We supply plants that blend dry salts and mineral premixes for food; none of these powders makes an explosive dust.
They need a stainless steel horizontal ribbon blender that mixes one batch at a time and empties from below.

1. Batch: 800 kg, at 0.5 to 0.8 kg per litre, so up to 1.6 m³. It must restart under a full batch.
2. Crystals must not be ground: the mixing tools' outer edge runs at 2 m/s at most.
3. No more than 5 mm of powder may lie unswept on the trough's curved wall.
4. Operators tip 25 kg sacks by hand from a platform. The loading edge is at most 2.2 m above the floor.
5. The outlet takes our clamped 10 in (254 mm) sleeves and leaves 550 mm clear above the floor for tubs. A free-flowing batch is out in 5 minutes.
6. The outlet shuts within 3 s of an emergency stop or a power failure.
7. No hand can reach the mixing tools or the outlet's moving parts, from above or below, to ISO 13857. Guards come off only with a tool. Taking one off the trough or the outlet stops the machine.
8. No powder in the bearings and no grease in the product. A fitter can renew the shaft seals without lifting out the mixing shaft.
9. Shipped, it measures at most 4.2 m long, 1.9 m wide and 1.9 m high, and weighs at most 2.5 t empty. Forks 50 mm thick must get under it.
10. Supplies: 460 V, three-phase, 60 Hz, fused at 25 A; compressed air at 6 bar.
11. We sell 30 a year, in the middle of the market.
12. The maker is a stainless fabricator with its own machine shop. Moulds, patterns and special dies don't pay at this number, and two fitters build each machine.

## Design

**How long and how deep a trough for 1.6 m³**

The ribbons must stand well above the powder. A U-shaped trough 1,067 mm wide and 2,743 mm long has a swept cylinder of π × 0.5335² × 2.743 = 2.45 m³. The largest batch then lies about 130 mm above the shaft's axis, and the ribbons reach 530 mm above it.

A shorter, fatter trough would save shaft length. At 1,400 mm wide it needs only 1,600 mm of length, but it grows 333 mm in height. The rim, now 1,977 mm above the floor, would rise to 2,310 mm, past the loading limit. The long trough wins.

**Two ribbons that move equal amounts**

The outer ribbons push powder toward the middle and the inner ones return it. If one pair sweeps more than the other, powder piles up. The outer ribbon is 50 mm wide at a mean radius of 505.5 mm, the inner 80 mm at 315 mm. Their annuli are π × 2 × 505.5 × 50 = 158,800 mm² and π × 2 × 315 × 80 = 158,300 mm². Both are 12 mm flat bar rolled on edge, on eighteen 40 mm spokes.

**A shaft that keeps the wall clearance**

The outer ribbons run 3 mm off the wall, so sag decides the shaft. The agitator weighs an estimated 600 kg and its bearings stand 3.22 m apart. With a solid 127 mm bar, 5WL³/384EI gives about 1 mm. A 100 mm bar, though lighter, sags about 2.2 mm and leaves under 1 mm at the bottom. Shims under the bearing blocks set the gap at assembly.

**Getting the agitator out of a welded body**

A one-piece shaft would be 3.63 m long between end plates 2.74 m apart. One plate would have to unbolt, with a long joint in contact with product. I weld both plates and split the shaft instead. A stub at each end joins it by a flange with six M20 bolts and three 20 mm dowels. The stub's flange has 12.5 mm of room behind it and the dowels stand out 10.5 mm, so the stub draws back and the agitator lifts straight out.

**Starting under 800 kg**

The dense batch, tipped as one body to 45°, needs 800 × 9.81 × 0.27 × sin 45° = 1,500 N m. An 11 kW motor through 56.55:1 gives 31.2 rpm and 0.95 × 11,000 / 3.27 = 3,200 N m. At 2.2 times that, starting torque is about 7,000 N m. The ribbon's edge runs at 3.27 × 0.5305 = 1.73 m/s. A spring-applied brake of 60 N m in the motor puts 3,390 N m on the shaft, within the gearbox's rating.

An in-line motor, 595 mm long with its brake, would make the machine 4,233 mm long before any coupling, past the shipping limit, and it needs a bedplate. A right-angle gearbox mounted on the shaft needs neither. Its torque arm holds a rubber bush 400 mm below the axis. The starting torque, and about 610 N m from the overhung motor's weight, push it with 7,640 / 0.4 = 19.1 kN.

The gearbox's 80 mm bore fixes the weakest shaft section. Taken as 71 mm round under the keyway, it sees 100 MPa in shear at starting, against about 118 MPa at yield for 304. That would be a thin margin, and gearbox and motor hang on this section. The drive stub is therefore of duplex steel 1.4462, which yields at 0.577 × 450 = 260 MPa in shear. Its 304 flange is welded on with 2209 filler.

**Powder on one side, grease on the other**

Each shaft end passes a packed stuffing box, purged with air at 1 bar between the packing rings. The bearing block begins 140 mm outside the end plate, and its shelf begins at 130 mm, so leakage falls in between, clear of the bearing. Box and follower are split, and the PTFE rings are slit. The box slides off its short studs and parts with the bearing in place.

**An outlet close to the wall and high off the floor**

A hinged flap could sit flush with the trough. It would hang 248 mm down when open, though, and a guard must stay 120 mm below that. Only about 410 mm would remain above the floor, and legs 140 mm longer would lift the loading edge to 2,125 mm, close to its limit. A curved slide needs no such room. A 5 mm blade with a port runs between polyethylene liners and never leaves the seal round the outlet.

A 50 mm air cylinder moves it 300 mm. It pulls open with 989 N and pushes shut with 1,178 N at 6 bar, against friction estimated at 400 N. The valve springs back to "shut" when its coil is dead.

**Keeping hands out**

Under the spout hangs a grid of 30 mm squares. Its outer face is 121 mm from the blade and 144 mm from the ribbons; ISO 13857 asks for 120 mm. Under each door lies a bolted grate with 19 mm slots, 120 mm above the ribbons, so the doors may be opened while it mixes. Sensors watch both grates, both covers and the outlet guard.

**Low for the lorry, high for the tubs**

With legs fitted the machine is 2,062 mm tall, above the shipping limit. The four folded legs therefore bolt on with three M16 each and travel on the skid. They raise the machine 537 mm. Gussets carry the bearing shelves at each end down to the feet.

**Thirty a year**

Nothing is tooled. Plates are laser-cut, and some are then folded or rolled. This asks for one thickness per piece, bend radii that suit the brake, and holes near folds drilled afterwards. Side rims, box sections and rods are sawn from stock, shafts and their flanges turned, seal housings milled. Welded stainless is passivated, and the stainless pieces made in the shop have a brushed finish. Gearbox, motor, bearings, cylinder, air tank, valves, clamps, sensors and switchgear are bought.

**Order of assembly**

1. Weld the body, then brush and passivate it. Screw it to the skid.
2. Weld the agitator and grind its outer ribbons' ends to the trough's length. Pass the stubs out through the end plates, lower the agitator between them and bolt up.
3. Fit the purge air's regulators. Slide on seals and bearings; shim the wall gap. Tighten the seal housings last, once the packing has centred them.
4. Fit gearbox, then motor.
5. Fit gate, cylinder and outlet guard.
6. Fit tie bars, bridge, grates and covers.
7. Fit the gate's air equipment and the cabinet, then doors, clamps and bearing guards. Stow the legs.

**Check against the brief**

- Batch: volume met, with 2.45 m³ swept. The program loads the trough with 907 kg, a margin over the 800 kg asked for. Restart under a full batch: to be tested. The 7,000 N m at starting is 1.6 times the gearbox's rating of 4,400 N m, so its supplier must allow such peaks, and the rubber bush's life under them is to be tested too.
- Edge speed: met, 1.73 m/s.
- Unswept layer: not yet shown along the wall. The gap is 3 mm nominal and about 2 mm under the middle, which leaves 2 mm below the limit of 5 mm for errors in the rolled trough and the ribbons. Both need a tolerance that keeps within it, and the gap must be measured all along the first machine. Missed over the shut outlet, where the blade lies 18 mm from the ribbon and a pocket of about 0.7 litres stays unmixed. That is the price of a slide. Does the buyer accept it? If not, the flush flap on longer legs must replace the slide. Met beside the end plates, where the outer ribbons' ends run 3 mm off; 6 mm would be too much. The ends are ground to the welded trough's length, so weld shrinkage doesn't eat the gap. A shaft 40 K warmer than the trough takes 0.000017 × 2,980 × 40 = 2 mm of it at the idle end.
- Loading edge: met, 1,985 mm at the grate's frame.
- Outlet: sleeve size met, 254 mm. Floor clearance met, 642 mm. Emptying: estimated at 2 minutes, to be tested. Cohesive powder may bridge on the grid.
- Shutting: 300 mm at 150 mm/s is 2 s, to be tested. If the air failed too, the blade would stay where it is, so a 2-litre tank behind a non-return valve, upstream of the dump valve, stores air for one stroke. Cylinder and tubes take about 0.7 litres, and the tank's 7 bar absolute falls to 7 × 2 / 2.7 = 5.2 bar. That still pushes with 820 N against 400 N; the time it takes is to be tested. Before work on the tank, the plant's air is uncoupled and the filter's drain cock empties it, with the dump valve open; shut, that valve would keep the tank full.
- Guarding: distances and fixings met. Sensors met for the grates, the covers and the outlet's grid; missed for the screwed guard over the gate's rod, which has none. It must get one that trips while the screws still hold the guard, because a trip drives an open gate shut. The safety relay's six pairs of inputs are taken, so this sensor must open two contacts in the outlet sensor's pair, as the bridge's emergency stop does in the idle cover's. Without a brake an empty agitator would coast for some seconds, and grates and covers trip their sensors only as they lift, with nuts and screws already off. The motor's brake stops an estimated 0.11 kg m² from 185 rad/s in 0.11 × 185 / 60 = 0.3 s, after its own short delay. That the agitator then stands before a hand can reach it is to be tested.
- Bearings and product: kept apart by layout; leakage to be tested. Seal renewal: met; drawn off its studs, the box reaches 137 mm out with its gland studs, and the bearing block begins at 140 mm.
- Salts: resistance not shown. Damp chlorides pit 304, of which trough and agitator are made. The buyer must name the salts and the way of washing; if chlorides can stay damp, the 304 parts that touch product must be of 316L instead.
- Shipping size: met, 3,708 × 1,651 × 1,660 mm. Fork gap: met, 60 mm for 50 mm forks. Lifting: missed. With forks 1 m apart, each foot bends its pine runner by 5.4 kN × 0.92 m, or 26 MPa, and C24 pine has a strength of 24 MPa. Runners 120 mm deep instead of 75 mm would see 10 MPa and make the load 1,705 mm high. Mass: estimated at 2,200 kg, to be weighed.
- Supplies: voltage and air met. The motor draws 19 A; whether the 25 A fuse holds through a start is to be tested.
- Market price: not costed; bought parts and shop hours must be priced before release.
- Shop limits: met, no special tooling. The larger cover, about 29 kg, takes both fitters.

**Still to be drawn**

The model that follows lacks these changes.

- Holding up its release: the rod guard's sensor, the deeper runners, the tolerances of trough and ribbons, the costing, and the buyer's answers on the pocket and the salts.

design.py (build123d, millimetres) builds the pieces and their assembly, and ends with product, the parts list, where each made piece names the folder of its shop programs. Its other words: bodies: what moves as one, the first standing still; joins: how the copies of a body hold; joints: a tree, each at 0 in the pose drawn; after: joints that move first; holds_by: the pair that keeps a setting, or hand, or load; stops: copies that meet at the end of a range; couples: gears, screws, belts and cables; order: each copy with the way it comes from, and how far; show: about six seconds of the product at work; comes_out: pulls right out; carries: the load of its use; yearly: how many are made in a year; spec: the ratings, loads, sizes and flows of such a product; drives: what moves each axis; tools: tool points with their payload; unit: two parts of one bought reducer or screw; harnesses: wires and cables with their ends, holds and runs, cut to length; fills: oil, gas, sand, potting or vacuum in a vessel, not drawn. Part 1 of 6:

FILE: design.py
"""Stainless horizontal ribbon blender, 42 x 108 in trough, on its shipping skid with the legs stowed."""

from math import asin, atan, cos, hypot, pi, radians, sin, tan

from build123d import *


SIDES = (-1, 1)
UP = (Align.CENTER, Align.CENTER, Align.MIN)
DOWN = (Align.CENTER, Align.CENTER, Align.MAX)
CUT = Mode.SUBTRACT

# ---- Fasteners and threads; those without a lock nut or lock washer are set with food-grade threadlocker
CLEAR = {3: 3.4, 4: 4.5, 5: 5.5, 6: 6.6, 8: 9, 10: 11, 12: 13.5, 16: 17.5, 20: 22, 24: 26}
PITCH = {3: 0.5, 4: 0.7, 5: 0.8, 6: 1, 8: 1.25, 10: 1.5, 12: 1.75, 16: 2, 20: 2.5, 24: 3}
HEX = {5: (8, 3.5, 4.7), 8: (13, 5.3, 6.8), 10: (16, 6.4, 8.4), 12: (18, 7.5, 10.8), 16: (24, 10, 14.8), 20: (30, 12.5, 18), 24: (36, 15, 21.5)}  # flats, head, nut
G14, G14_PITCH, G14_DEPTH = 13.16, 1.337, 12.5  # ISO 228 G1/4
G18, G18_PITCH = 9.73, 0.907  # ISO 228 G1/8
WASHER_T, SMALL_WASHER_T = 4, 1  # ISO 7089 M24; ISO 7089 M5 and the bonded seal M8
WEDGE_WASHER_T = 3  # a wedge-locking pair, M16 or M20
SHEET = 3  # doors and guards; also their inner bend radius
PLATE = 10  # end plates, gussets and lugs
EDGE_BREAK = 0.4  # ground at 45 degrees off the open cut edges of plates too large to tumble; drawn square

# ---- Skid
BEARER_L, BEARER_W, BEARER_H, BEARER_Y = 1651, 145, 60, 1328
RUNNER_L, RUNNER_W, RUNNER_H, RUNNER_X = 3190, 200, 75, 530
SKID_SCREW_D, SKID_SCREW_L, SKID_CLEAR, SKID_PILOT = 8, 120, 8.5, 5.5
SKID_SCREW_AT = ((-50, -30), (50, 30))  # about each crossing
LAG_D, LAG_L, LAG_PILOT = 12, 70, 8
BASE = BEARER_H + RUNNER_H  # the feet stand here

# ---- Trough and end plates; heights are above the feet, "out" is from an end plate's outer face
TROUGH_R, TROUGH_L = 533.5, 2743  # inside
WALL = 6
END_W, END_H, AXIS_H = 1245, 1440, 780
FOOT_OUT, FOOT_BEND, FOOT_CORNER = 64, 15, 75
FOOT_HOLE_X, FOOT_HOLE_OUT = 535, 38
SHAFT_HOLE = 104
SHELL_R = TROUGH_R + WALL
INNER_Y = TROUGH_L / 2
FACE_Y = INNER_Y + PLATE
AXIS_Z, RIM_Z = BASE + AXIS_H, BASE + END_H
RIM, RIM_T = 76, 6  # angle 3 x 3 x 1/4 in
RIM_X = SHELL_R + RIM
TIE_Y, TIE_DROP = 620, 56
TIE_D, TIE_TAP = 30, 30

# ---- Gussets, shelves and bearing guards
GUSSET_X, GUSSET_OUT = 244, 290  # inner face, depth
KNEE_LOW, KNEE_HIGH = 635, 918
WINDOW_OUT, WINDOW_H = 88, 126
LIFT_D, LIFT_OUT, LIFT_H = 51, 160, 1068
SHELF_FROM, SHELF_T = 130, 20  # leakage falls behind the shelf
GUARD_OUT, GUARD_LOW, GUARD_GAP = 338, 628, 3
DRIVE_GUARD_OUT, MOTOR_NOTCH_W, MOTOR_NOTCH_DEEP = 320, 50, 20
MOTOR_ROOM = 15  # round the motor's flange, which is drawn off through a scallop in the gusset
TAB_FROM, TAB_TO, TAB_H = 92, 272, 38
GUARD_SCREW_OUT, GUARD_SCREW_H = (107, 258), 940

# ---- Bolt-on legs: tapered angles; their twelve M16 bolts travel apart and are not drawn
LEG_L, LEG_T, LEG_BEND, LEG_TOP, LEG_FOOT, LEG_SNIPE = 1067, 8, 12, 95, 135, 80
LEG_HOLE_IN, LEG_HOLE_H = 45, (45, 275, 505)  # from the end plate's edge, and above its foot
LEG_LAP = 540
LEG_HOLES = [LEG_L - LEG_LAP + h for h in LEG_HOLE_H]
BRACE_HOLES, ANCHOR_AT = (250, 700), 80

# ---- Agitator
SHAFT_D, JOURNAL, PILOT_D, PILOT_L = 127, 100, 90, 5
FLANGE_D, FLANGE_T, FLANGE_PCD, FLANGE_BOLTS = 240, 28, 185, 6
JOINT_Y = 1331  # where the flanges meet
FLANGE_DOWEL_D, FLANGE_DOWEL_L, FLANGE_DOWEL_AT = 20, 35, (0, 120, 240)  # between the bolts, shut in blind holes; they carry the torque
FLANGE_DOWEL_OUT, FLANGE_DOWEL_PLAY = 10.5, 0.5  # out of the stub's flange: less than the stub draws back to free the agitator
FLANGE_DOWEL_SLIP = 0.2  # their play in the shaft's flange, which the pilot alone centres
SPIGOT_L = FLANGE_T - PILOT_L - 3
WELD_BEVEL = 12  # in both faces of a stub's flange: the seam is welded right through, and dressed flush
STUB_SET_BACK = 1  # the shoulder behind the pilot stays clear of the shaft's flange
SLIP, TIGHT = 0.04, 0.08  # the play of slip fits, off the shaft, and the interference of tight ones
EDGE, LEAD_IN, SHOULDER_R = 1, 1.5, 1.6  # chamfers, and the root of the drive stub's shoulder
CENTRE_D = 8  # centre holes, 60 degrees
LEAD, STATIONS = 1220, range(-4, 5)  # a pair of spokes at each quarter turn
SPOKE_D, SOCKET_D, SOCKET = 40, 40.5, 15
WALL_GAP, RIBBON_T = 3, 12
OUTER_W, INNER_W, INNER_R = 50, 80, 315  # both sweep the same area
OUTER_R = TROUGH_R - WALL_GAP - OUTER_W / 2
OUTER_START, INNER_START = -6, -7  # degrees before the middle spoke, where mirrored ribbons meet
OUTER_SWEEP, INNER_SWEEP = 399.9, 379  # the outer ones end 3 mm from the end plates
SPOKE_ROOT = SHAFT_D / 2 - SOCKET
SPOKE_L = 478

# ---- Split stuffing boxes
SEAL_W, SEAL_L, SEAL_CORNER, SEAL_BORE, THROAT_L = 180, 68, 30, 120, 6
THROAT_D, STUD_HOLE = 103, 14.5  # the box floats on its studs to follow the shaft, by less than its throat clears it
ORING_BORE, ORING_CORD, ORING_GROOVE_W, ORING_GROOVE_DEEP = 130, 3, 4, 2.3
PACKING = (SEAL_BORE - JOURNAL) / 2
LANTERN_D, LANTERN_BORE, LANTERN_L, LANTERN_AT = SEAL_BORE - 0.4, JOURNAL + 0.6, 14, THROAT_L + 2 * PACKING
LANTERN_GROOVE_W, LANTERN_GROOVE_DEEP, LANTERN_HOLE, LANTERN_SLIT = 8, 2, 5, 5
PACKING_AT = [start + k * PACKING for start in (THROAT_L, LANTERN_AT + LANTERN_L) for k in range(2)]
PORT_AT, PORT_R, PORT_BORE = LANTERN_AT + LANTERN_L / 2, SEAL_W / 2, 6
STUD_PCD, STUD_L, NUT_SEAT, NUT_POCKET = 165, 40, 15, 30  # so short that the halves slide off them and part with the bearing in place
SPLIT_SCREW_X, SPLIT_SCREW_SEAT, SPLIT_SCREW_POCKET, SPLIT_SCREW_TAP = 76, 30, 18, 25
DOWEL_D, DOWEL_L, DOWEL_AT, DOWEL_DEEP = 6, 16, 16, 9
DOWEL_SLOT_L, DOWEL_SLOT_W = 8, DOWEL_D + SLIP  # the cap takes its second dowel in a slot that points at the first, so their distance is free
GLAND_BUSH_AT, GLAND_BUSH_L = PACKING_AT[-1] + PACKING, 18
FOLLOWER_D, FOLLOWER_W, FOLLOWER_T, FOLLOWER_EAR, FOLLOWER_SCREW_R = 144, 204, 15, 15, 93
FOLLOWER_AT = GLAND_BUSH_AT + GLAND_BUSH_L
GLAND_STUD_R, GLAND_STUD_L, GLAND_STUD_IN, GLAND_STUD_TAP = 75, 55, 16, 19

# ---- Plummer blocks SN 522
BLOCK_OUT = 228
BLOCK_H, BLOCK_L, BLOCK_W, BLOCK_FOOT_W, BLOCK_FOOT_T = 125, 410, 175, 120, 45
BLOCK_BOLTS, BLOCK_R, BLOCK_SEAT = 350, 117, 200
CAP_BOLT_X, CAP_BOSS_H, CAP_BOLT_TAP = 125, 52, 35
SHIM_T = 2  # changed at assembly to set the ribbons' gap
SHELF_H = AXIS_H - BLOCK_H - SHIM_T - SHELF_T
IDLE_END = FACE_Y + 325

# ---- Shaft-mounted gear motor
RATIO, MOTOR_RPM, MOTOR_W, GEAR_EFFICIENCY = 56.55, 1765, 11000, 0.95
HUB_FROM, HUB_L, HUB_BORE, HUB_D = 1702, 223, 80, 110
GEAR_Y = HUB_FROM + HUB_L / 2
GEAR_W, GEAR_BACK, GEAR_TOP, GEAR_LOW, INPUT_X = 210, 175, 190, 265, 226
WHEEL_R, PINION_R = 140, 32
INPUT_BEARING_D, INPUT_BEARING_W, INPUT_BEARING_AT = 120, 23, 35
KEY_W, KEY_H, KEY_L, KEY_DEPTH, KEY_HUB = 22, 14, 180, 9, 5.4  # DIN 6885 A
DRIVE_END = HUB_FROM + HUB_L - 2
END_WASHER_D, END_TAP = 100, 50
CAP_PCD, CAP_AT = 168, GEAR_W / 2 + 4
ARM_R, ARM_T = 400, 20
ARM_BOLTS = [(x, -drop) for x in (-80, 80) for drop in (165, 235)]
ARM_TOOLING = [(s * 45, 60 - ARM_R) for s in SIDES]  # it is screwed down by these for boring
BUSH_BORE, BUSH_D, BUSH_L = 36, 70, 40
ARM_Y = GEAR_Y - GEAR_W / 2 - ARM_T
ANCHOR_Y = FACE_Y + GUSSET_OUT
BUSH_Y = ARM_Y + (ARM_T - BUSH_L) / 2
ANCHOR_W, PIN_COLLAR_D, PIN_THREAD_L, PIN_RELIEF_D, PIN_RELIEF_L = 280, 48, 36, 19.6, 4.5
PIN_COLLAR = BUSH_Y - ANCHOR_Y
PIN_SHOULDER = PIN_COLLAR + BUSH_L - 0.5  # the nut clamps the bush's inner sleeve
B5_D, B5_T, B5_PCD, B5_SPIGOT, B5_SPIGOT_H = 350, 15, 300, 250, 5  # IEC 160 B5
MOTOR_SHAFT_D, MOTOR_SHAFT_L, MOTOR_KEY = 42, 110, 12
BRAKE_D, BRAKE_L = 150, 90  # under the fan's cowl
MOTOR_D, MOTOR_L, COWL_L = 314, 505 + BRAKE_L, 125 + BRAKE_L
ROTOR_D, ROTOR_L, ROTOR_AT = 160, 190, 210
MOTOR_BOX, MOTOR_BOX_AT, MOTOR_BOX_TOP, MOTOR_ENTRY = 165, 177, 255, 202
EYE_BOLT_D, EYE_BOLT_BORE, EYE_BOLT_COLLAR, EYE_BOLT_L, EYE_BOLT_TAP = 54, 30, 10, 20.5, 24  # DIN 580 M12
GEAR_EYE_X, MOTOR_EYE_R = 55, 160

# ---- Curved slide gate; radii are from the shaft's axis, angles from straight down
SPOUT_D, SPOUT_END = 254, 615  # 10 in tube
OUTLET_R = SPOUT_D / 2 - SHEET
OUTLET_T, OUTLET_FLANGE_R, OUTLET_PCD, OUTLET_LOBE = 5, 136, 304, 32  # the outlet's guard is bolted to the spout's flange
OUTLET_STUD_H, OUTLET_STUD_THREAD = 32, 26  # the guard sinks out of its sensor's sight before the nuts are off
OUTLET_EAR_Y, OUTLET_EAR_W, OUTLET_EAR_R, OUTLET_SENSOR_R = 147, 40, 575, 586
MESH, MESH_PITCH, MESH_ROWS, GRID_END = 30, 35, 7, 675  # ISO 13857: a square of 30 stands 120 or more from the blade and the ribbons
BEAD = 4  # the grid's rim, behind which a common 10 in discharge sleeve is clamped
LINER_T, BLADE_T, BLADE_BEVEL = 5, 5, 3
LINER_END, LINER_ANGLE = 9, 14.7  # room for the polyethylene to grow by 40 K
GATE_SEAL_T, GATE_SEAL_IN, GATE_SEAL_W = 6, 1, 12  # sponge behind the seat, squeezed by 30%
PEG_D, PEG_TIP_D, PEG_TIP_L, PEG_HOLE, PEG_PLAY, PEG_Y = 25, 16, 7, 25.2, 0.6, -470
RAIL_W, RAIL_T, RAIL_ANGLE, BLADE_ANGLE, PAN_ANGLE = 25, 18, 16.2, 14.8, 17.8
GATE_SHIM_T = 1  # changed at assembly to set the seal's squeeze, and taken out as the liners wear
GATE_FROM, GATE_TO, STROKE = -505, 645, 300
GATE_Y = (GATE_FROM + GATE_TO) / 2
BLADE_FROM, BLADE_TO = -450, 335
PAN_SCREW_Y = [GATE_Y + 180 * k for k in range(-3, 4)]
PAN_R = hypot(SHELL_R + RAIL_T + GATE_SHIM_T, RAIL_W / 2)  # it bears on the shims' edges
BLADE_R = PAN_R - LINER_T - BLADE_T
SEAT_R = BLADE_R - LINER_T
ROD_R, EYE_Y, LUG_T, LUG_W, LUG_HOLE = 583, 305, 12, 40, 16.5
LUG_FLOAT = 4  # up and down, in a slot: the blade follows its shims and liners, and the rod takes no side load
CLEVIS, CLEVIS_L, ROD_NUT_T = 16, 64, 8  # ISO 8140 rod clevis M16 x 1.5
CYL_BORE, CYL_W, CYL_L, CYL_CAP, CYL_SCREWS = 50, 65, 106 + STROKE, 33, 46.5  # ISO 15552
CYL_COLLAR, CYL_ROD, CYL_SHOULDER, CYL_THREAD_L = 40, 20, 37, 32
CYL_Y = EYE_Y + CLEVIS_L + ROD_NUT_T + CYL_SHOULDER + STROKE  # its front face
BRACKET_W, BRACKET_ANGLE, GUARD_LUG_Y, ROD_GUARD_T = 72, 11, EYE_Y - 40, 1.5
ROD_GUARD_SCREW_R, ROD_GUARD_R, ROD_GUARD_CLIP_Y = ROD_R, ROD_R + 38, (380, 620)
CYL_BARREL, PISTON_L = CYL_W - 3, CYL_L - 2 * CYL_CAP - STROKE
SLOT_MOUTH, SLOT_W, SLOT_LIP, SLOT_DEEP, SLOT_NUT_T = 5.2, 8.4, 1.5, 4.6, 2.5  # its sensor slots
REED_L, REED_W, REED_SCREW = 32, 12, -8
LACING_D, LACING_HOLE, LACING_ANGLE, LACING_TIES, LACING_PITCH, FIRST_TIE_Y = 12, 12.2, 7.5, 4, 125, 1245
LACING_FROM = CYL_Y - PLATE
LACING_AT = [(s * PAN_R * sin(radians(LACING_ANGLE)), -PAN_R * cos(radians(LACING_ANGLE))) for s in SIDES]

# ---- Bridge, covers, doors and grates; heights are from the rim's top
CHANNEL_Y = (-80, 520)
CHANNEL_BOLT, CHANNEL_BOLT_DROP = 60, 33
CHANNEL_W, BEAM_W, CHANNEL_DEEP = 150, 200, 50  # closed box sections, flush with the rim
CHANNEL_X = TROUGH_R - PLATE
GASKET_T, GASKET_IN, GASKET_W = 4.5, 3, 12  # soft closed-cell sponge, set back from the opening's edge
LID_GAP, SPACER_D = 3, 17  # DIN 7349 M6 washers under the covers limit its squeeze
COVER_T, COVER_X, COVER_Y, COVER_LAP = 2, 580, FACE_Y + 40, 18
COVER_TOP = LID_GAP + COVER_T
COVER_EAR_X, COVER_EAR_OUT = (0, 320), 6  # idle, drive: each is folded up beyond the cover's +y edge, for a sensor
IDLE_EDGE, DRIVE_EDGE = CHANNEL_Y[0] - CHANNEL_W / 2, CHANNEL_Y[1] + CHANNEL_W / 2  # of the openings under the covers
COVER_SPANS = [(-COVER_Y, IDLE_EDGE + COVER_LAP), (DRIVE_EDGE - COVER_LAP, COVER_Y)]
COVER_SCREW_X, COVER_SCREW_OUT, END_SCREW_X = 563, 22, (-380, 0, 380)
COVER_SCREW_Y = {-1: (-1300, -940, -580, -220), 1: (660, 980, 1300)}
STIFFENER_Y, STIFFENER_L, STIFFENER_H = {-1: (-980, -580, -180), 1: (620, 1000)}, 1030, 30
HANDLE_D, HANDLE_SPAN, HANDLE_H, HANDLE_BEND = 10, 130, 35, 15
COVER_HANDLES, DOOR_HANDLE_X = ((320, -760), (200, 950)), -160
VENT_AT, VENT_D, VENT_WALL, VENT_H, VENT_HOLE, VENT_PCD = (-280, 1220), 100, 2, 30, 20, 60
FILTER_D, FILTER_H, FILTER_NECK = 150, 50, 20
DOOR_Y = sum(CHANNEL_Y) / 2
HATCH_W, HATCH_L = TROUGH_R - BEAM_W / 2, CHANNEL_Y[1] - CHANNEL_Y[0] - CHANNEL_W  # an opening on each side of the beam
HATCH_X, HATCH_LAP, DOOR_LIP = (TROUGH_R + BEAM_W / 2) / 2, 22, 20
GRATE_T, GRATE_WINDOW, GRATE_BAR_L, GRATE_BAR_H, GRATE_L = 5, 410, 424, 40, 430
GRATE_RODS, GRATE_ROD_D, GRATE_PITCH, GRATE_ROD_DROP = 14, 10, 29, 9  # ISO 13857: slots of 19, and narrower ones at the frame, 120 above the ribbons
GRATE_ROD_X = [(k - (GRATE_RODS - 1) / 2) * GRATE_PITCH for k in range(GRATE_RODS)]
GRATE_BAR_Y = [k * (GRATE_L - GRATE_T) / 2 for k in (-1, 0, 1)]
GRATE_LIFT = 1300  # right out, past the open door
GRATE_STUD_Y, GRATE_STUD_H, GRATE_STUD_THREAD, GRATE_COLLAR_D, GRATE_HOLE = 262, 20, 14, 20, 10
EAR_Y, EAR_W, EAR_TOP, FLAG_W = 288, 60, 36, 36
SILL = LID_GAP + GRATE_T  # the doors shut on the grates' frames; their heights and their hinges' are from here
LID_TOP = LID_GAP + SHEET
HINGE_OUT, HINGE_H = 14, 11  # from the rim's edge
HINGE_X = RIM_X + HINGE_OUT
HINGE_FROM, HINGE_TO, KNUCKLE_L, KNUCKLE_D, BARREL_D = 45, 525, 50, 28, 20
HINGE_PIN, KNUCKLE_BORE, BARREL_BORE, HINGE_PLAY, SET_SCREW_L = 12, 12.3, 13, 0.5, 8
HINGE_BUSH_D, HINGE_BUSH_L, HINGE_BUSH_FLANGE, HINGE_SEAT_L = 14, 14, 1, 16
HINGE_BUSH_BORE = HINGE_PIN + 0.25  # as supplied: it closes as the bush is pressed in, and again when it is wet
HINGE_BASE_IN, HINGE_BASE_OUT, HINGE_BASE_END, DOOR_HEEL = 44, 12, 10, 49  # from the hinge's axis and its ends
HINGE_BOLT_IN, HINGE_BOLT_END, HINGE_BOLT_Y = 28, 20, [DOOR_Y + 160 * (k - 1.5) for k in range(4)]
BARREL_IN = KNUCKLE_L + HINGE_PLAY + HINGE_BUSH_FLANGE
BARREL_FROM, BARREL_TO = HINGE_FROM + BARREL_IN, HINGE_TO - BARREL_IN
LOADING_OPEN, DOOR_OPEN = 105, 130  # the loading door is hinged on the beam, the other on the rim
LEAF_W, LEAF_T = 75, 10
STOP_Y, STOP_W, STOP_T, STOP_RISE, STOP_KNEE = -12, 30, 12, 8, 55
STOP_TAIL, STOP_BEND = 150, 3 * STOP_T
BUFFER_D, BUFFER_H, BUFFER_STUD = 25, 30, 10
BUFFER_MARGIN = 3  # its seat goes on past its rim, so that it stands clear of the broken edge
STOP_LEAN = radians(DOOR_OPEN - 90 - STOP_RISE)  # past straight down, with the door open
STOP_OFFSET = STOP_KNEE * sin(radians(STOP_RISE)) - (HINGE_H - LID_TOP) * cos(radians(STOP_RISE))
BUFFER_AT = (HINGE_X - SHELL_R - BUFFER_D / 2 - (BUFFER_H - BUFFER_D / 2 - STOP_OFFSET) * cos(STOP_LEAN)) / sin(STOP_LEAN)
BACKREST_W, BACKREST_AT = 60, 40  # its buffer meets the leaf this far from the hinge
CLAMP_X, CLAMP_BLOCK, CLAMP_HOLES, CLAMP_PIVOT, CLAMP_REACH, CLAMP_OPEN = -140, 45, 28, 24, 60, 100
CLAMP_Y = HATCH_L / 2 + GASKET_IN + GASKET_W / 2 + CLAMP_REACH
SENSOR_H, SENSOR_D, SENSOR_L, SENSOR_BRACKET_W = 22, 18, 65, 36
SENSOR_GAP = 1.5  # it is sure to see stainless within 2.8, and nothing beyond 7
STOP_BOX_X, STOP_BOX_W, STOP_BOX_H, STOP_BOX_LUG = -220, 68, 45, 44  # on the bridge, beside the loading door
STOP_BOX_SOCKET, STOP_BOX_SOCKET_Y, STOP_BOX_SOCKET_H = 12, 19, 17
BEAM_LANE, CHANNEL_LANE, RIM_LANE = 64, 556, 605  # x, y, x: the cables keep to the bridge and the rim, clear of covers and doors

# ---- Air equipment
REG_X, REG_OUT, REG_H = -460, 87, 1285  # middle of the ports
REG_BODY, REG_NECK, REG_NECK_D, REG_TOP, REG_BOWL, REG_DRAIN = 40, 36, 30, 73, 68, 90
BOWL_TOP, BOWL_THREAD, BOWL_THREAD_L = 19, 27, 8
REG_BRACKET_W, REG_BRACKET_H, REG_BRACKET_T = 44, 30, 5
GAUGE_D, GAUGE_L = 40, 34
PURGE_TUBE, GATE_TUBE = 6, 8
ELBOW_H, ELBOW_REACH, FITTING_H = 15, 22, 19
GATE_REG_X, GATE_REG_H, GATE_SUPPLY_OUT = -425, 360, 55
VALVE_X, VALVE_H = -185, 230  # its screws lie clear of the trough's seam
VALVE_L, VALVE_TALL, VALVE_T, VALVE_OUTLET, VALVE_EXHAUST = 67, 35, 22, 11.25, 19.5
VALVE_HOLES = [(s * 11, -13) for s in SIDES]
HOSE_X, HOSE_H, BUSHING_D, BUSHING_HEAD = (-48, -72), VALVE_H - VALVE_TALL / 2 - ELBOW_H, 14, 2
DUMP_L, DUMP_FLATS, DUMP_BORE, DUMP_BALL, DUMP_BALL_AT = 44, 19, 6, 13, 20
DUMP_NECK, DUMP_LEVER, DUMP_PADLOCK_AT, DUMP_TURN = 17, 45, 25, 90
TANK_D, TANK_L, TANK_T, TANK_TOP, TANK_BOSS, CHECK_L = 110, 260, 3, 30, 12, 35  # 2 litres; it hangs by its neck, like a regulator
TANK_X, TANK_H = GATE_REG_X - REG_BODY / 2 - DUMP_L - ELBOW_H, 880  # straight above the dump valve's elbow

# ---- Starter cabinet
CAB_X, CAB_H, CAB_STAND_OFF, CAB_BAR_W = 415, 900, 20, 30  # a shackle fits between it and the gusset's lifting hole
CAB_W, CAB_TALL, CAB_DEEP, CAB_T, CAB_LIP, CAB_DOOR = 254, 610, 160, 1.5, 15, 18
CAB_FRONT = CAB_DEEP + CAB_DOOR
CAB_SCREW_X, CAB_SCREW_Y = 70, 240
CAB_SCREWS = [(sx * CAB_SCREW_X, sy * CAB_SCREW_Y) for sx in SIDES for sy in SIDES]
PANEL_W, PANEL_TALL, PANEL_T, PANEL_AT = 210, 560, 2.5, 12
PANEL_TOP = PANEL_AT + PANEL_T
PANEL_SCREWS = [(sx * 92, sy * 268) for sx in SIDES for sy in SIDES]
CAB_HINGE, CAB_HINGE_Y, LATCH_X = (-CAB_W / 2 - 6, CAB_DEEP + 9), 230, 95
CAB_OPEN, LATCH_TURN = 110, 90
DIN_L, DIN_Y, DIN_SCREW_X = 190, (185, -10, -175), 88
DIN_SCREWS = [(s * DIN_SCREW_X, y) for y in DIN_Y for s in SIDES]
CLINCH_HOLE = 6.4  # self-clinching nut M5
DIN_TOP = PANEL_TOP + 2  # the devices' backs
OPERATORS = {"Emergency stop": (0, -30), "Gate lamp": (55, -30),
             **{name: (40 * k - 35, -130) for k, name in enumerate(("Start button", "Stop button", "Reset button", "Gate selector"))}}
SWITCHES = [name for name in OPERATORS if name != "Gate lamp"]
TIMER_AT, TIMER_BEZEL, TIMER_BEZEL_H, TIMER_HOLE, TIMER_W, TIMER_DEEP = (-60, -30), 48, 8, 45, 44.8, 64  # IEC 61554 panel size 48 x 48
TIMER_FRAME_L, PAWL_END, PAWL_W, PAWL_T, PAWL_BARB, PAWL_RAMP = 12, 28, 10, 1.5, 0.5, 3
OPERATOR_HOLE, SWITCH_DEEP, CONTACT_BLOCK, ISOLATOR_BODY = 22.3, 46, (30, 40), (58, 58)
LEGEND_D, LEGEND_T = 60, 1  # the yellow ground of the emergency stop
ISOLATOR_AT = (-110, 65)  # in the outer side wall
INLET_AT, INLET_HOLE, INLET_SCREWS, INLET_FLANGE, INLET_BACK = (-75, 103), 56, 60, 10, 25  # in the bottom wall
ENTRIES = {"motor": (45, -1, 25), "earth": (10, -1, 16), "valve": (-20, -1, 16), "switch": (-50, -1, 16),
           "bridge": (65, 1, 16), "cover": (CAB_X - COVER_EAR_X[1], 1, 16)}  # x, wall, thread
SIGNAL_ENTRIES = [name for name, (_, _, d) in ENTRIES.items() if d == 16]
ENTRY_AT, EARTH_H, EARTH_WASHER_T, EARTH_LUG_T = 45, 445, 0.7, 1
EARTH_X = CAB_X - ENTRIES["earth"][0]
EARTH_BOSS_D, EARTH_BOSS_H = 20, 15  # welded on the end plate, which stays whole
BOSS_D, BOSS_H = 14, 10  # the cabinet's tapped bosses
DOOR_BOSS_AT = (-95, -230, CAB_FRONT - CAB_T - BOSS_H)
MOUNT_W, MOUNT_H, TRUNK_X, TRUNK_Y, DOOR_TRUNK_Y = 19, 5, 92, 78, -200
CAB_SIDE, CAB_LINING = CAB_T - CAB_W / 2, CAB_FRONT - CAB_T  # inner faces of the hinge's wall and of the door
MOTOR_CABLE_AT, VALVE_CABLE_AT, SWITCH_CABLE_AT = (100, 320), (55, 260), (85, 205)  # through the gussets
SWITCH_CABLE_X = 72  # through the end plate
CABLE_ROD_AT = {"motor": (MOTOR_CABLE_AT[0], 355), "valve": (VALVE_CABLE_AT[0], VALVE_H), "gate": (SWITCH_CABLE_AT[0], 175)}
GLANDS = {25: (30, 30, 12), 16: (19, 23, 6)}  # flats, height, cable
CLIP_SCREW, CLIP_T, CLIP_BORE, CLIP_PITCH, CORNER_CLIP_Y = 11.5, 2, 6, 148, 490
BRIDGE_CLIPS = {  # x, y, turn, by what they stand on
    "Cross channel-1": {"box": (-25, CHANNEL_Y[0] - STOP_BOX_SOCKET_Y, 90), "turn": (BEAM_LANE, -30, 180)},
    "Centre beam-1": {f"beam{k + 1}": (BEAM_LANE, CORNER_CLIP_Y + CLIP_PITCH * (k - 3), 180) for k in range(3)},
    "Cross channel-2": {"corner": (BEAM_LANE, CORNER_CLIP_Y, 180), **{f"lane{k + 1}": (x, CHANNEL_LANE, -90) for k, x in enumerate((-50, 60, 280, 420))}},
}
RIM_CLIP_Y, PLATE_CLIP_AT = [COVER_Y + CLIP_PITCH * (k - 4) for k in range(4)], (490, 1340)


# ---- Helpers

def on(at, z, x=None):
    """A place whose z axis points along z."""
    return Plane(at, x_dir=x, z_dir=z).location


def across(y):
    """The XZ plane at y; a negative extrusion runs toward +y."""
    return Plane.XZ.offset(-y)


def radial(angle, r, y):
    """A place under the shaft's axis, with z pointing away from it."""
    return Rot(0, angle, 0) * Pos(0, y, -r) * Rot(180, 0, 0)


def bolt_circle(d, count):
    """Places that straddle the x axis."""
    return [Rot(0, 0, (k + 0.5) * 360 / count) * Pos(d / 2, 0, 0) for k in range(count)]


def ring(d, bore, length):
    with BuildPart() as p:
        Cylinder(d / 2, length, align=UP)
        Cylinder(bore / 2, length, align=UP, mode=CUT)
    return p.part


def rod(d, length, edge=0):
    with BuildPart() as p:
        Cylinder(d / 2, length, align=UP)
        if edge:
            chamfer(p.edges().filter_by(GeomType.CIRCLE), edge)
    return p.part


X, Y, Z = Vector(1, 0, 0), Vector(0, 1, 0), Vector(0, 0, 1)
FLIP = Rot(180, 0, 0)

# ---- Skid and stowed legs

# Each leg's heel at its foot, lying on a runner
LEFT_LEGS = [on((-560, -1225, BASE), Y, X), on((510, 1250, BASE), -Y, Z)]
RIGHT_LEGS = [on((-560, 1262, BASE), -Y, X), on((510, -65, BASE), -Y, X)]
LAGS = [
    *[Vector(sx * FOOT_HOLE_X, sy * (FACE_Y + FOOT_HOLE_OUT), BASE + PLATE) for sx in SIDES for sy in SIDES],
    *[(leg * Pos(LEG_HOLE_IN, LEG_T, h)).position for leg in RIGHT_LEGS for h in LEG_HOLES],
    *[(LEFT_LEGS[0] * Pos(LEG_HOLE_IN, -LEG_T, h)).position for h in LEG_HOLES],
    *[(LEFT_LEGS[1] * Pos(LEG_T, -LEG_HOLE_IN, h)).position for h in BRACE_HOLES],
]


def runner(side):
    with BuildPart() as p:
        Box(RUNNER_W, RUNNER_L, RUNNER_H, align=UP)
        with Locations(*[(v.X - side * RUNNER_X, v.Y, RUNNER_H) for v in LAGS if v.X * side > 0]):
            Cylinder(LAG_PILOT / 2, LAG_L - 5, align=DOWN, mode=CUT)
        with Locations(*[(x, s * BEARER_Y + y) for s in SIDES for x, y in SKID_SCREW_AT]):
            Cylinder(SKID_PILOT / 2, SKID_SCREW_L - BEARER_H + 2, align=UP, mode=CUT)
    return p.part


def make_left_runner():
    return runner(-1)


def make_right_runner():
    return runner(1)


def make_bearer():
    with BuildPart() as p:
        Box(BEARER_L, BEARER_W, BEARER_H, align=UP)
        with Locations(*[(s * RUNNER_X + x, y) for s in SIDES for x, y in SKID_SCREW_AT]):
            Cylinder(SKID_CLEAR / 2, BEARER_H, align=UP, mode=CUT)
            Cone(SKID_SCREW_D, 0, SKID_SCREW_D, align=UP, mode=CUT)
    return p.part


def make_right_leg():
    """The heel runs up z; the bolted flange lies along x, the sniped one along y."""
    heel = LEG_BEND + LEG_T + 2
    with BuildPart() as p:
        with BuildSketch() as s:
            Polygon((0, 0), (LEG_FOOT, 0), (LEG_FOOT, LEG_T), (LEG_T, LEG_T), (LEG_T, LEG_FOOT), (0, LEG_FOOT), align=None)
            fillet(s.vertices().sort_by_distance((LEG_T, LEG_T))[0], LEG_BEND)
            fillet(s.vertices().sort_by_distance((0, 0))[0], LEG_BEND + LEG_T)
        extrude(amount=LEG_L)
        with BuildSketch(Plane.XZ):
            Polygon((LEG_FOOT, 0), (LEG_FOOT, LEG_L), (LEG_TOP, LEG_L), align=None)
        extrude(amount=-LEG_T, mode=CUT)
        with BuildSketch(Plane.YZ):
            Polygon((LEG_FOOT, 0), (LEG_FOOT, LEG_L), (heel, LEG_L), (LEG_TOP, LEG_L - LEG_SNIPE), align=None)
        extrude(amount=LEG_T, mode=CUT)
        with Locations(*[on((LEG_HOLE_IN, 0, h), Y) for h in LEG_HOLES]):
            Cylinder(CLEAR[16] / 2, LEG_T, align=UP, mode=CUT)
        with Locations(*[on((0, LEG_HOLE_IN, h), X) for h in BRACE_HOLES]):
            Cylinder(CLEAR[12] / 2, LEG_T, align=UP, mode=CUT)
    return p.part


def make_left_leg():
    with BuildPart() as p:
        add(make_right_leg())
        mirror(about=Plane.XZ, mode=Mode.REPLACE)
    return p.part


def make_foot_plate():
    with BuildPart() as p:
        Box(LEG_FOOT, LEG_FOOT, PLATE, align=(Align.MIN, Align.MIN, Align.MAX))
        with Locations((ANCHOR_AT, ANCHOR_AT)):
            Hole(CLEAR[20] / 2)
    return p.part


# ---- Body weldment

CHANNEL_BOLT_Y = [y + s * CHANNEL_BOLT for y in CHANNEL_Y for s in SIDES]
RIM_HOLES = [(s * TIE_Y, TIE_DROP, CLEAR[12]) for s in SIDES] + [(y, CHANNEL_BOLT_DROP, CLEAR[8]) for y in CHANNEL_BOLT_Y]


def outlet(r):
    """The outlet through a rolled plate of outer radius r: cut in the flat, so its wall is square to the plate."""
    slope = tan(asin(OUTLET_R / r))
    with BuildPart() as p:
        for depth in (r - 40, r + 10):
            with BuildSketch(Plane.XY.offset(-depth)):
                Circle(OUTLET_R)
                scale(by=(depth * slope / OUTLET_R, 1, 1))
        loft(ruled=True)
    return p.part


def make_trough():
    """Origin on the shaft's axis."""
    side = END_H - AXIS_H
    with BuildPart() as p:
        with BuildSketch(Plane.XZ):
            for r, mode in ((SHELL_R, Mode.ADD), (TROUGH_R, CUT)):
                Circle(r, mode=mode)
                Rectangle(2 * r, side, align=(Align.CENTER, Align.MIN), mode=mode)
        extrude(amount=INNER_Y, both=True)
        add(outlet(SHELL_R), mode=CUT)
        for y, drop, d in RIM_HOLES:
            with Locations(on((0, y, side - drop), X)):
                Cylinder(d / 2, END_W, mode=CUT)
    return p.part


def make_idle_end_plate():
    """Origin under the outer face; the foot points to +y."""
    half = END_W / 2
    with BuildPart() as p:
        with BuildSketch(Plane.YZ) as s:
            Polygon((-PLATE, 0), (FOOT_OUT, 0), (FOOT_OUT, PLATE), (0, PLATE), (0, END_H), (-PLATE, END_H), align=None)
            fillet(s.vertices().sort_by_distance((0, PLATE))[0], FOOT_BEND)
            fillet(s.vertices().sort_by_distance((-PLATE, 0))[0], FOOT_BEND + PLATE)
        extrude(amount=half, both=True)
        with BuildSketch():
            Polygon((half, FOOT_BEND + 2), (half, FOOT_OUT), (half - FOOT_CORNER, FOOT_OUT), align=None)
            Polygon((-half, FOOT_BEND + 2), (FOOT_CORNER - half, FOOT_OUT), (-half, FOOT_OUT), align=None)
            with Locations(*[(s * FOOT_HOLE_X, FOOT_HOLE_OUT) for s in SIDES]):
                Circle(CLEAR[16] / 2)
        extrude(amount=PLATE, mode=CUT)
        with BuildSketch(Plane.XZ):
            with Locations((0, AXIS_H)):
                Circle(SHAFT_HOLE / 2)
                with Locations(*bolt_circle(STUD_PCD, 4)):  # M12 for the seal's studs, welded flush inside
                    Circle(12 / 2)
            with Locations(*[(s * (half - LEG_HOLE_IN), h) for s in SIDES for h in LEG_HOLE_H]):
                Circle(CLEAR[16] / 2)
        extrude(amount=PLATE, mode=CUT)
    return p.part


def make_drive_end_plate():
    with BuildPart() as p:
        add(make_idle_end_plate())
        with BuildSketch(Plane.XZ):  # the gate's air tubes, M16 for its switch's cable and M4 for its valve, all outside the shell
            with Locations(*[(x, HOSE_H) for x in HOSE_X]):
                Circle(BUSHING_D / 2)
            with Locations((SWITCH_CABLE_X, HOSE_H)):
                Circle(16 / 2)
            with Locations(*[(VALVE_X + x, VALVE_H - y) for x, y in VALVE_HOLES]):
                Circle(4 / 2)
            with Locations(*[(x, AXIS_H + z) for x, z in LACING_AT]):
                Circle(LACING_HOLE / 2)
        extrude(amount=PLATE, mode=CUT)
    return p.part


def make_earth_boss():  # tapped M6
    return ring(EARTH_BOSS_D, 6, EARTH_BOSS_H)


def gusset(passages=()):
    """Origin as the end plate's, in the gusset's middle plane."""
    top, clip = END_H - RIM_T, FOOT_BEND + 1
    with BuildPart() as p:
        with BuildSketch(Plane.YZ):
            Polygon((clip, PLATE), (FOOT_OUT, PLATE), (GUSSET_OUT, KNEE_LOW), (GUSSET_OUT, KNEE_HIGH), (FOOT_OUT, top), (0, top), (0, PLATE + clip), align=None)
            with Locations((0, AXIS_H)):
                RectangleRounded(2 * WINDOW_OUT, WINDOW_H, PLATE / 2, mode=CUT)
            with Locations((LIFT_OUT, LIFT_H)):
                Circle(LIFT_D / 2, mode=CUT)
            with Locations(*[(out, GUARD_SCREW_H) for out in GUARD_SCREW_OUT]):
                Circle(8 / 2, mode=CUT)
            for at, d in passages:  # cables, air tubes and the rods that carry them
                with Locations(at):
                    Circle(d / 2, mode=CUT)
        extrude(amount=PLATE / 2, both=True)
    return p.part


CABLE_ROD_HOLES = [(at, LACING_HOLE) for at in CABLE_ROD_AT.values()]


def make_idle_gusset():
    return gusset()


def make_motor_gusset():
    with BuildPart() as p:
        add(gusset([(MOTOR_CABLE_AT, 25), ((GATE_SUPPLY_OUT, GATE_REG_H), BUSHING_D), *CABLE_ROD_HOLES]))
        with Locations(on((0, GEAR_Y - FACE_Y, AXIS_H), X)):  # the motor comes off through this scallop
            Cylinder(B5_D / 2 + MOTOR_ROOM, PLATE, mode=CUT)
    return p.part


def make_cabinet_gusset():
    return gusset([(MOTOR_CABLE_AT, 25), (VALVE_CABLE_AT, 16), (SWITCH_CABLE_AT, 16), *CABLE_ROD_HOLES])


def make_shelf():
    with BuildPart() as p:
        with Locations((0, SHELF_FROM)):
            Box(2 * GUSSET_X, GUSSET_OUT - SHELF_FROM, SHELF_T, align=(Align.CENTER, Align.MIN, Align.MIN))
        with Locations(*[(s * BLOCK_BOLTS / 2, BLOCK_OUT) for s in SIDES]):  # SN 522 foot
            Hole(CLEAR[24] / 2)
    return p.part


def make_bearing_shim():  # slotted, to slide in past the bolts
    with BuildPart() as p:
        with BuildSketch():
            RectangleRounded(BLOCK_L, BLOCK_FOOT_W, 5)
            with Locations(*[(s * BLOCK_BOLTS / 2, -BLOCK_FOOT_W / 2) for s in SIDES]):
                SlotCenterToCenter(BLOCK_FOOT_W, CLEAR[24], rotation=90, mode=CUT)
        extrude(amount=SHIM_T)
    return p.part


def make_end_rim():
    with BuildPart() as p:
        Box(END_W, FOOT_OUT, RIM_T, align=(Align.CENTER, Align.MIN, Align.MAX))
        with Locations(*[(x, COVER_SCREW_OUT) for x in END_SCREW_X]):
            Hole(6 / 2)
    return p.part


def side_rim():
    """Origin on the angle's heel."""
    with BuildPart() as p:
        with BuildSketch(Plane.XZ):
            Polygon((0, 0), (0, -RIM), (RIM_T, -RIM), (RIM_T, -RIM_T), (RIM, -RIM_T), (RIM, 0), align=None)
        extrude(amount=INNER_Y, both=True)
        for y, drop, d in RIM_HOLES:
            with Locations(on((0, y, -drop), X)):
                Cylinder(d / 2, RIM_T, align=UP, mode=CUT)
        with Locations(*[(COVER_SCREW_X - SHELL_R, y) for end in SIDES for y in COVER_SCREW_Y[end]]):
            Hole(6 / 2)
    return p.part


def make_right_rim():
    with BuildPart() as p:
        add(side_rim())
        with Locations(*[(HINGE_X - HINGE_BOLT_IN - SHELL_R, y) for y in HINGE_BOLT_Y]):
            Hole(CLEAR[8] / 2)
    return p.part


def make_left_rim():
    with BuildPart() as p:
        add(side_rim())
        mirror(about=Plane.YZ, mode=Mode.REPLACE)
    return p.part


def make_tie_bar():
    with BuildPart() as p:
        Cylinder(TIE_D / 2, 2 * TROUGH_R)
        with Locations(*[on((0, 0, s * TROUGH_R), s * Z) for s in SIDES]):
            Cylinder(12 / 2, TIE_TAP, align=DOWN, mode=CUT)
    return p.part


def folded(points, t=SHEET, bend=None):
    """The section of a sheet folded along these points of its middle line; the inner radius is t, unless bend gives it."""
    with BuildSketch() as s:
        with BuildLine():
            FilletPolyline(*points, radius=(bend or t) + t / 2)
        trace(line_width=t)
    return s.sketch


def guard_top(out):
    """A bearing guard's top, with a tab folded up against each gusset; origin as the end plate's."""
    x, z, flat = GUSSET_X - SHEET / 2, KNEE_HIGH - SHEET / 2, GUSSET_X - 3 * SHEET
    with BuildPart() as p:
        with BuildSketch(Plane.XY.offset(KNEE_HIGH)):
            with Locations((0, GUARD_GAP)):
                Rectangle(2 * (GUSSET_X - 1), out - GUARD_GAP, align=(Align.CENTER, Align.MIN))
            with Locations(*[(s * GUSSET_X, (TAB_FROM + TAB_TO) / 2) for s in SIDES]):  # bend reliefs
                Rectangle(2 * (GUSSET_X - flat), TAB_TO - TAB_FROM + 2 * SHEET, mode=CUT)
        extrude(amount=-SHEET)
        with BuildSketch(across(TAB_TO)):
            add(folded([(-x, KNEE_HIGH + TAB_H), (-x, z), (x, z), (x, KNEE_HIGH + TAB_H)]))
        extrude(amount=TAB_TO - TAB_FROM)
        with Locations(*[on((0, y, GUARD_SCREW_H), X) for y in GUARD_SCREW_OUT]):
            Cylinder(CLEAR[8] / 2, END_W, mode=CUT)
    return p.part


def make_idle_guard():
    y, z, start = GUARD_OUT - SHEET / 2, KNEE_HIGH - SHEET / 2, GUSSET_OUT
    with BuildPart() as p:
        add(guard_top(start))
        with BuildSketch(Plane.YZ):
            add(folded([(start, z), (y, z), (y, GUARD_LOW)]))
        extrude(amount=GUSSET_X - 1, both=True)
    return p.part


def make_drive_guard():  # the gearbox stands before its open front
    with BuildPart() as p:
        add(guard_top(DRIVE_GUARD_OUT))
        with BuildSketch(Plane.XY.offset(KNEE_HIGH)):  # room for the motor's flanges as the drive rocks on its bush
            with Locations((-GUSSET_X, DRIVE_GUARD_OUT)):
                RectangleRounded(2 * MOTOR_NOTCH_W, 2 * MOTOR_NOTCH_DEEP, 5)
        extrude(amount=-SHEET, mode=CUT)
    return p.part


# ---- Agitator: its axis is z

SPOKE_PLACES = [Pos(0, 0, k * LEAD / 4) * Rot(0, 0, 90 * k + half) * on((SPOKE_ROOT, 0, 0), X) for k in STATIONS for half in (0, 180)]
FLANGE_DOWELS = [Rot(0, 0, angle) * Pos(FLANGE_PCD / 2, 0, 0) for angle in FLANGE_DOWEL_AT]


def make_main_shaft():
    shoulder = JOINT_Y - FLANGE_T
    with BuildPart() as p:
        Cylinder((PILOT_D - SLIP) / 2, 2 * (shoulder + SPIGOT_L))
        chamfer(p.edges().filter_by(GeomType.CIRCLE), LEAD_IN)
        Cylinder(SHAFT_D / 2, 2 * shoulder, rotation=(0, 0, 45))
        with Locations(*SPOKE_PLACES):
            Cylinder(SOCKET_D / 2, SOCKET + 1, align=UP, mode=CUT)
    return p.part


def flange(bore, bevel, hole, joint, dowel_hole, dowel_in):
    """joint: the level of the face that meets the other flange; dowel_in: how far the dowels go into it."""
    with BuildPart() as p:
        Cylinder(FLANGE_D / 2, FLANGE_T, align=UP)
        Hole(bore / 2)
        mouths, rims = p.edges().filter_by(GeomType.CIRCLE).group_by(SortBy.RADIUS)
        chamfer(rims, EDGE)
        chamfer(mouths, bevel)
        with Locations(*bolt_circle(FLANGE_PCD, FLANGE_BOLTS)):
            Hole(hole / 2)
        with Locations(*[at * Pos(0, 0, joint) for at in FLANGE_DOWELS]):
            Cylinder(dowel_hole / 2, 2 * (dowel_in + FLANGE_DOWEL_PLAY), mode=CUT)
    return p.part


def make_shaft_flange():
    return flange(PILOT_D, EDGE, CLEAR[20], FLANGE_T, FLANGE_DOWEL_D + FLANGE_DOWEL_SLIP, FLANGE_DOWEL_OUT)


def make_stub_flange():
    return flange(JOURNAL, WELD_BEVEL, 20, 0, FLANGE_DOWEL_D, FLANGE_DOWEL_L - FLANGE_DOWEL_OUT)


def stub(steps):
    """Origin on the flange joint's face; steps: (diameter, y where it ends), outward from the pilot."""
    with BuildPart() as p:
        start = -PILOT_L
        for d, end in [(PILOT_D, JOINT_Y + STUB_SET_BACK), *steps]:
            with Locations((0, 0, start)):
                Cylinder((d - SLIP) / 2, end - JOINT_Y - start, align=UP)
            start = end - JOINT_Y
        rims = p.edges().filter_by(GeomType.CIRCLE).group_by(Axis.Z)
        chamfer([rims[0][0], *[level.sort_by(SortBy.RADIUS)[-1] for level in rims[1:]]], LEAD_IN)
        with Locations(on((0, 0, -PILOT_L), Z), on((0, 0, start), -Z)):
            Cone(CENTRE_D / 2, 0, CENTRE_D / 2 / tan(radians(30)), align=UP, mode=CUT)
    return p.part


def make_idle_stub():
    return stub([(JOURNAL, IDLE_END)])


def make_drive_stub():
    with BuildPart() as p:
        add(stub([(JOURNAL, HUB_FROM), (HUB_BORE, DRIVE_END)]))
        fillet(p.edges().filter_by(GeomType.CIRCLE).sort_by_distance((0, 0, HUB_FROM - JOINT_Y))[0], SHOULDER_R)
        with BuildSketch(Plane((HUB_BORE / 2 - KEY_DEPTH, 0, GEAR_Y - JOINT_Y), Z, X)):  # DIN 6885 keyway
            SlotOverall(KEY_L, KEY_W)
        extrude(amount=KEY_H, mode=CUT)
        with Locations((0, 0, DRIVE_END - JOINT_Y)):
            Cylinder(20 / 2, END_TAP, align=DOWN, mode=CUT)
    return p.part


def make_spoke():
    return rod(SPOKE_D, SPOKE_L)


def ribbon(r, width, angle, left):
    """Flat bar rolled on edge into a helix that starts on +x."""
    with BuildPart() as p:
        with BuildLine():
            Helix(LEAD, LEAD * angle / 360, r, lefthand=left)
        with BuildSketch(Plane((r, 0, 0), X, Y)):
            Rectangle(width, RIBBON_T)
        sweep(is_frenet=True)
    return p.part


def make_right_outer_ribbon():
    return ribbon(OUTER_R, OUTER_W, OUTER_SWEEP, False)


def make_left_outer_ribbon():
    return ribbon(OUTER_R, OUTER_W, OUTER_SWEEP, True)


def make_right_inner_ribbon():
    return ribbon(INNER_R, INNER_W, INNER_SWEEP, False)


def make_left_inner_ribbon():
    return ribbon(INNER_R, INNER_W, INNER_SWEEP, True)


def ribbon_places(r, width, start, hand, end):
    """The two starts in one half; the ribbon's inner edge bears on the spokes."""
    slope = atan(LEAD / (2 * pi * (r - width / 2)))
    shift = RIBBON_T / 2 + SPOKE_D / 2 / cos(slope) + LEAD * start / 360
    return [Rot(90 - 90 * end, 0, 0) * Pos(0, 0, shift) * Rot(0, 0, hand * start + half) for half in (0, 180)]


# ---- Shaft seals: z runs outward from the end plate

PURGE_PORT = on((0, PORT_R, PORT_AT), Y)
DOWELS = [on((s * SPLIT_SCREW_X, 0, DOWEL_AT), Y) for s in SIDES]
GLAND_STUDS = [Pos(0, s * GLAND_STUD_R, SEAL_L) for s in SIDES]

NOTCH_FROM = STUD_PCD / 2 * cos(radians(45)) - NUT_POCKET / 2
FOLLOWER_SCREWS = [on((FOLLOWER_EAR, s * FOLLOWER_SCREW_R, FOLLOWER_T / 2), X) for s in SIDES]


def seal_half(side, dowels):
    """The halves are closed on a film of food-grade flange sealant."""
    with BuildPart() as p:
        with BuildSketch():
            RectangleRounded(SEAL_W, SEAL_W, SEAL_CORNER)
        extrude(amount=SEAL_L)
        Hole(THROAT_D / 2)
        chamfer(p.faces().sort_by(Axis.Z)[0].inner_wires()[0].edges(), EDGE)
        with Locations((0, 0, THROAT_L)):
            Cylinder(SEAL_BORE / 2, SEAL_L, align=UP, mode=CUT)
        chamfer(p.faces().sort_by(Axis.Z)[-1].inner_wires()[0].edges(), LEAD_IN)
        add(ring(ORING_BORE + 2 * ORING_GROOVE_W, ORING_BORE, ORING_GROOVE_DEEP), mode=CUT)
        with Locations(*bolt_circle(STUD_PCD, 4)):
            Hole(STUD_HOLE / 2)
        with BuildSketch(Plane.XY.offset(NUT_SEAT)):  # open corners, where a spanner reaches the nuts from the side
            with GridLocations(2 * NOTCH_FROM + SEAL_W, 2 * NOTCH_FROM + SEAL_W, 2, 2):
                RectangleRounded(SEAL_W, SEAL_W, NUT_POCKET / 2)
        extrude(amount=SEAL_L, mode=CUT)
        with Locations(*GLAND_STUDS):
            Cylinder(10 / 2, GLAND_STUD_TAP, align=DOWN, mode=CUT)
        with Locations(*dowels):
            Cylinder(DOWEL_D / 2, 2 * DOWEL_DEEP, mode=CUT)
        split(bisect_by=Plane((0, 0, 0), z_dir=side * Y))
    return p.part


def make_seal_cap():
    with BuildPart() as p:
        add(seal_half(1, DOWELS[:1]))
        with BuildSketch(Plane(DOWELS[1].position, X, Y)):
            SlotOverall(DOWEL_SLOT_L, DOWEL_SLOT_W)
        extrude(amount=DOWEL_DEEP, mode=CUT)
        with Locations(*[on((s * SPLIT_SCREW_X, SPLIT_SCREW_SEAT, SEAL_L / 2), Y) for s in SIDES]):
            Cylinder(CLEAR[10] / 2, SEAL_W, mode=CUT)
            Cylinder(SPLIT_SCREW_POCKET / 2, SEAL_W, align=UP, mode=CUT)
        with Locations(PURGE_PORT):  # ISO 228 G1/4 purge port
            Cylinder(G14 / 2, G14_DEPTH, align=DOWN, mode=CUT)
            Cylinder(PORT_BORE / 2, PORT_R, align=DOWN, mode=CUT)
    return p.part


def make_seal_base():
    with BuildPart() as p:
        add(seal_half(-1, DOWELS))
        with Locations(*[on((s * SPLIT_SCREW_X, 0, SEAL_L / 2), Y) for s in SIDES]):
            Cylinder(10 / 2, SPLIT_SCREW_TAP, align=DOWN, mode=CUT)
    return p.part


def make_seal_o_ring():  # cord with a glued scarf, so that a new one closes round the shaft; drawn endless
    with BuildPart() as p:
        Torus((ORING_BORE + ORING_CORD) / 2, ORING_CORD / 2)
    return p.part


def make_packing_ring():  # cut from rope, with a scarf that lets it over the shaft; drawn closed
    return ring(SEAL_BORE, JOURNAL, PACKING)


def make_lantern_ring():
    """Slit, so that it twists off the shaft like the packing, with the bearing in place."""
    outer, inner = LANTERN_D / 2, LANTERN_BORE / 2
    with BuildPart() as p:
        with BuildSketch(Plane.XZ):
            with Locations((inner, 0)):
                Rectangle(outer - inner, LANTERN_L, align=Align.MIN)
            with Locations((inner, LANTERN_L / 2), (outer, LANTERN_L / 2)):
                Rectangle(2 * LANTERN_GROOVE_DEEP, LANTERN_GROOVE_W, mode=CUT)
        revolve(axis=Axis.Z)
        with Locations(*[Rot(0, 0, a) * on((0, 0, LANTERN_L / 2), X) for a in (30, 90, 150)]):
            Cylinder(LANTERN_HOLE / 2, SEAL_BORE, mode=CUT)
        Box(SEAL_BORE, LANTERN_SLIT, LANTERN_L, align=(Align.MIN, Align.CENTER, Align.MIN), mode=CUT)
    return p.part


def make_gland_bush():
    """Slit like the lantern ring; the follower presses it on the packing."""
    with BuildPart() as p:
        add(ring(LANTERN_D, LANTERN_BORE, GLAND_BUSH_L))
        Box(SEAL_BORE, LANTERN_SLIT, GLAND_BUSH_L, align=(Align.MIN, Align.CENTER, Align.MIN), mode=CUT)
    return p.part


def make_gland_follower():
    """One half: two are screwed together round the shaft and the studs."""
    with BuildPart() as p:
        with BuildSketch():
            Circle(FOLLOWER_D / 2)
            Rectangle(2 * FOLLOWER_EAR, FOLLOWER_W)
            Circle(SHAFT_HOLE / 2, mode=CUT)
            with GridLocations(1, 2 * GLAND_STUD_R, 1, 2):
                Circle(CLEAR[10] / 2, mode=CUT)
            split(bisect_by=Plane.YZ)
        extrude(amount=FOLLOWER_T)
        for at, d in zip(FOLLOWER_SCREWS, (CLEAR[6], 6)):
            with Locations(at):
                Cylinder(d / 2, FOLLOWER_EAR, align=DOWN, mode=CUT)
    return p.part


# ---- Plummer blocks: the shaft's axis is z, +y is up

CAP_BOLTS = [on((s * CAP_BOLT_X, 0, 0), Y) for s in SIDES]
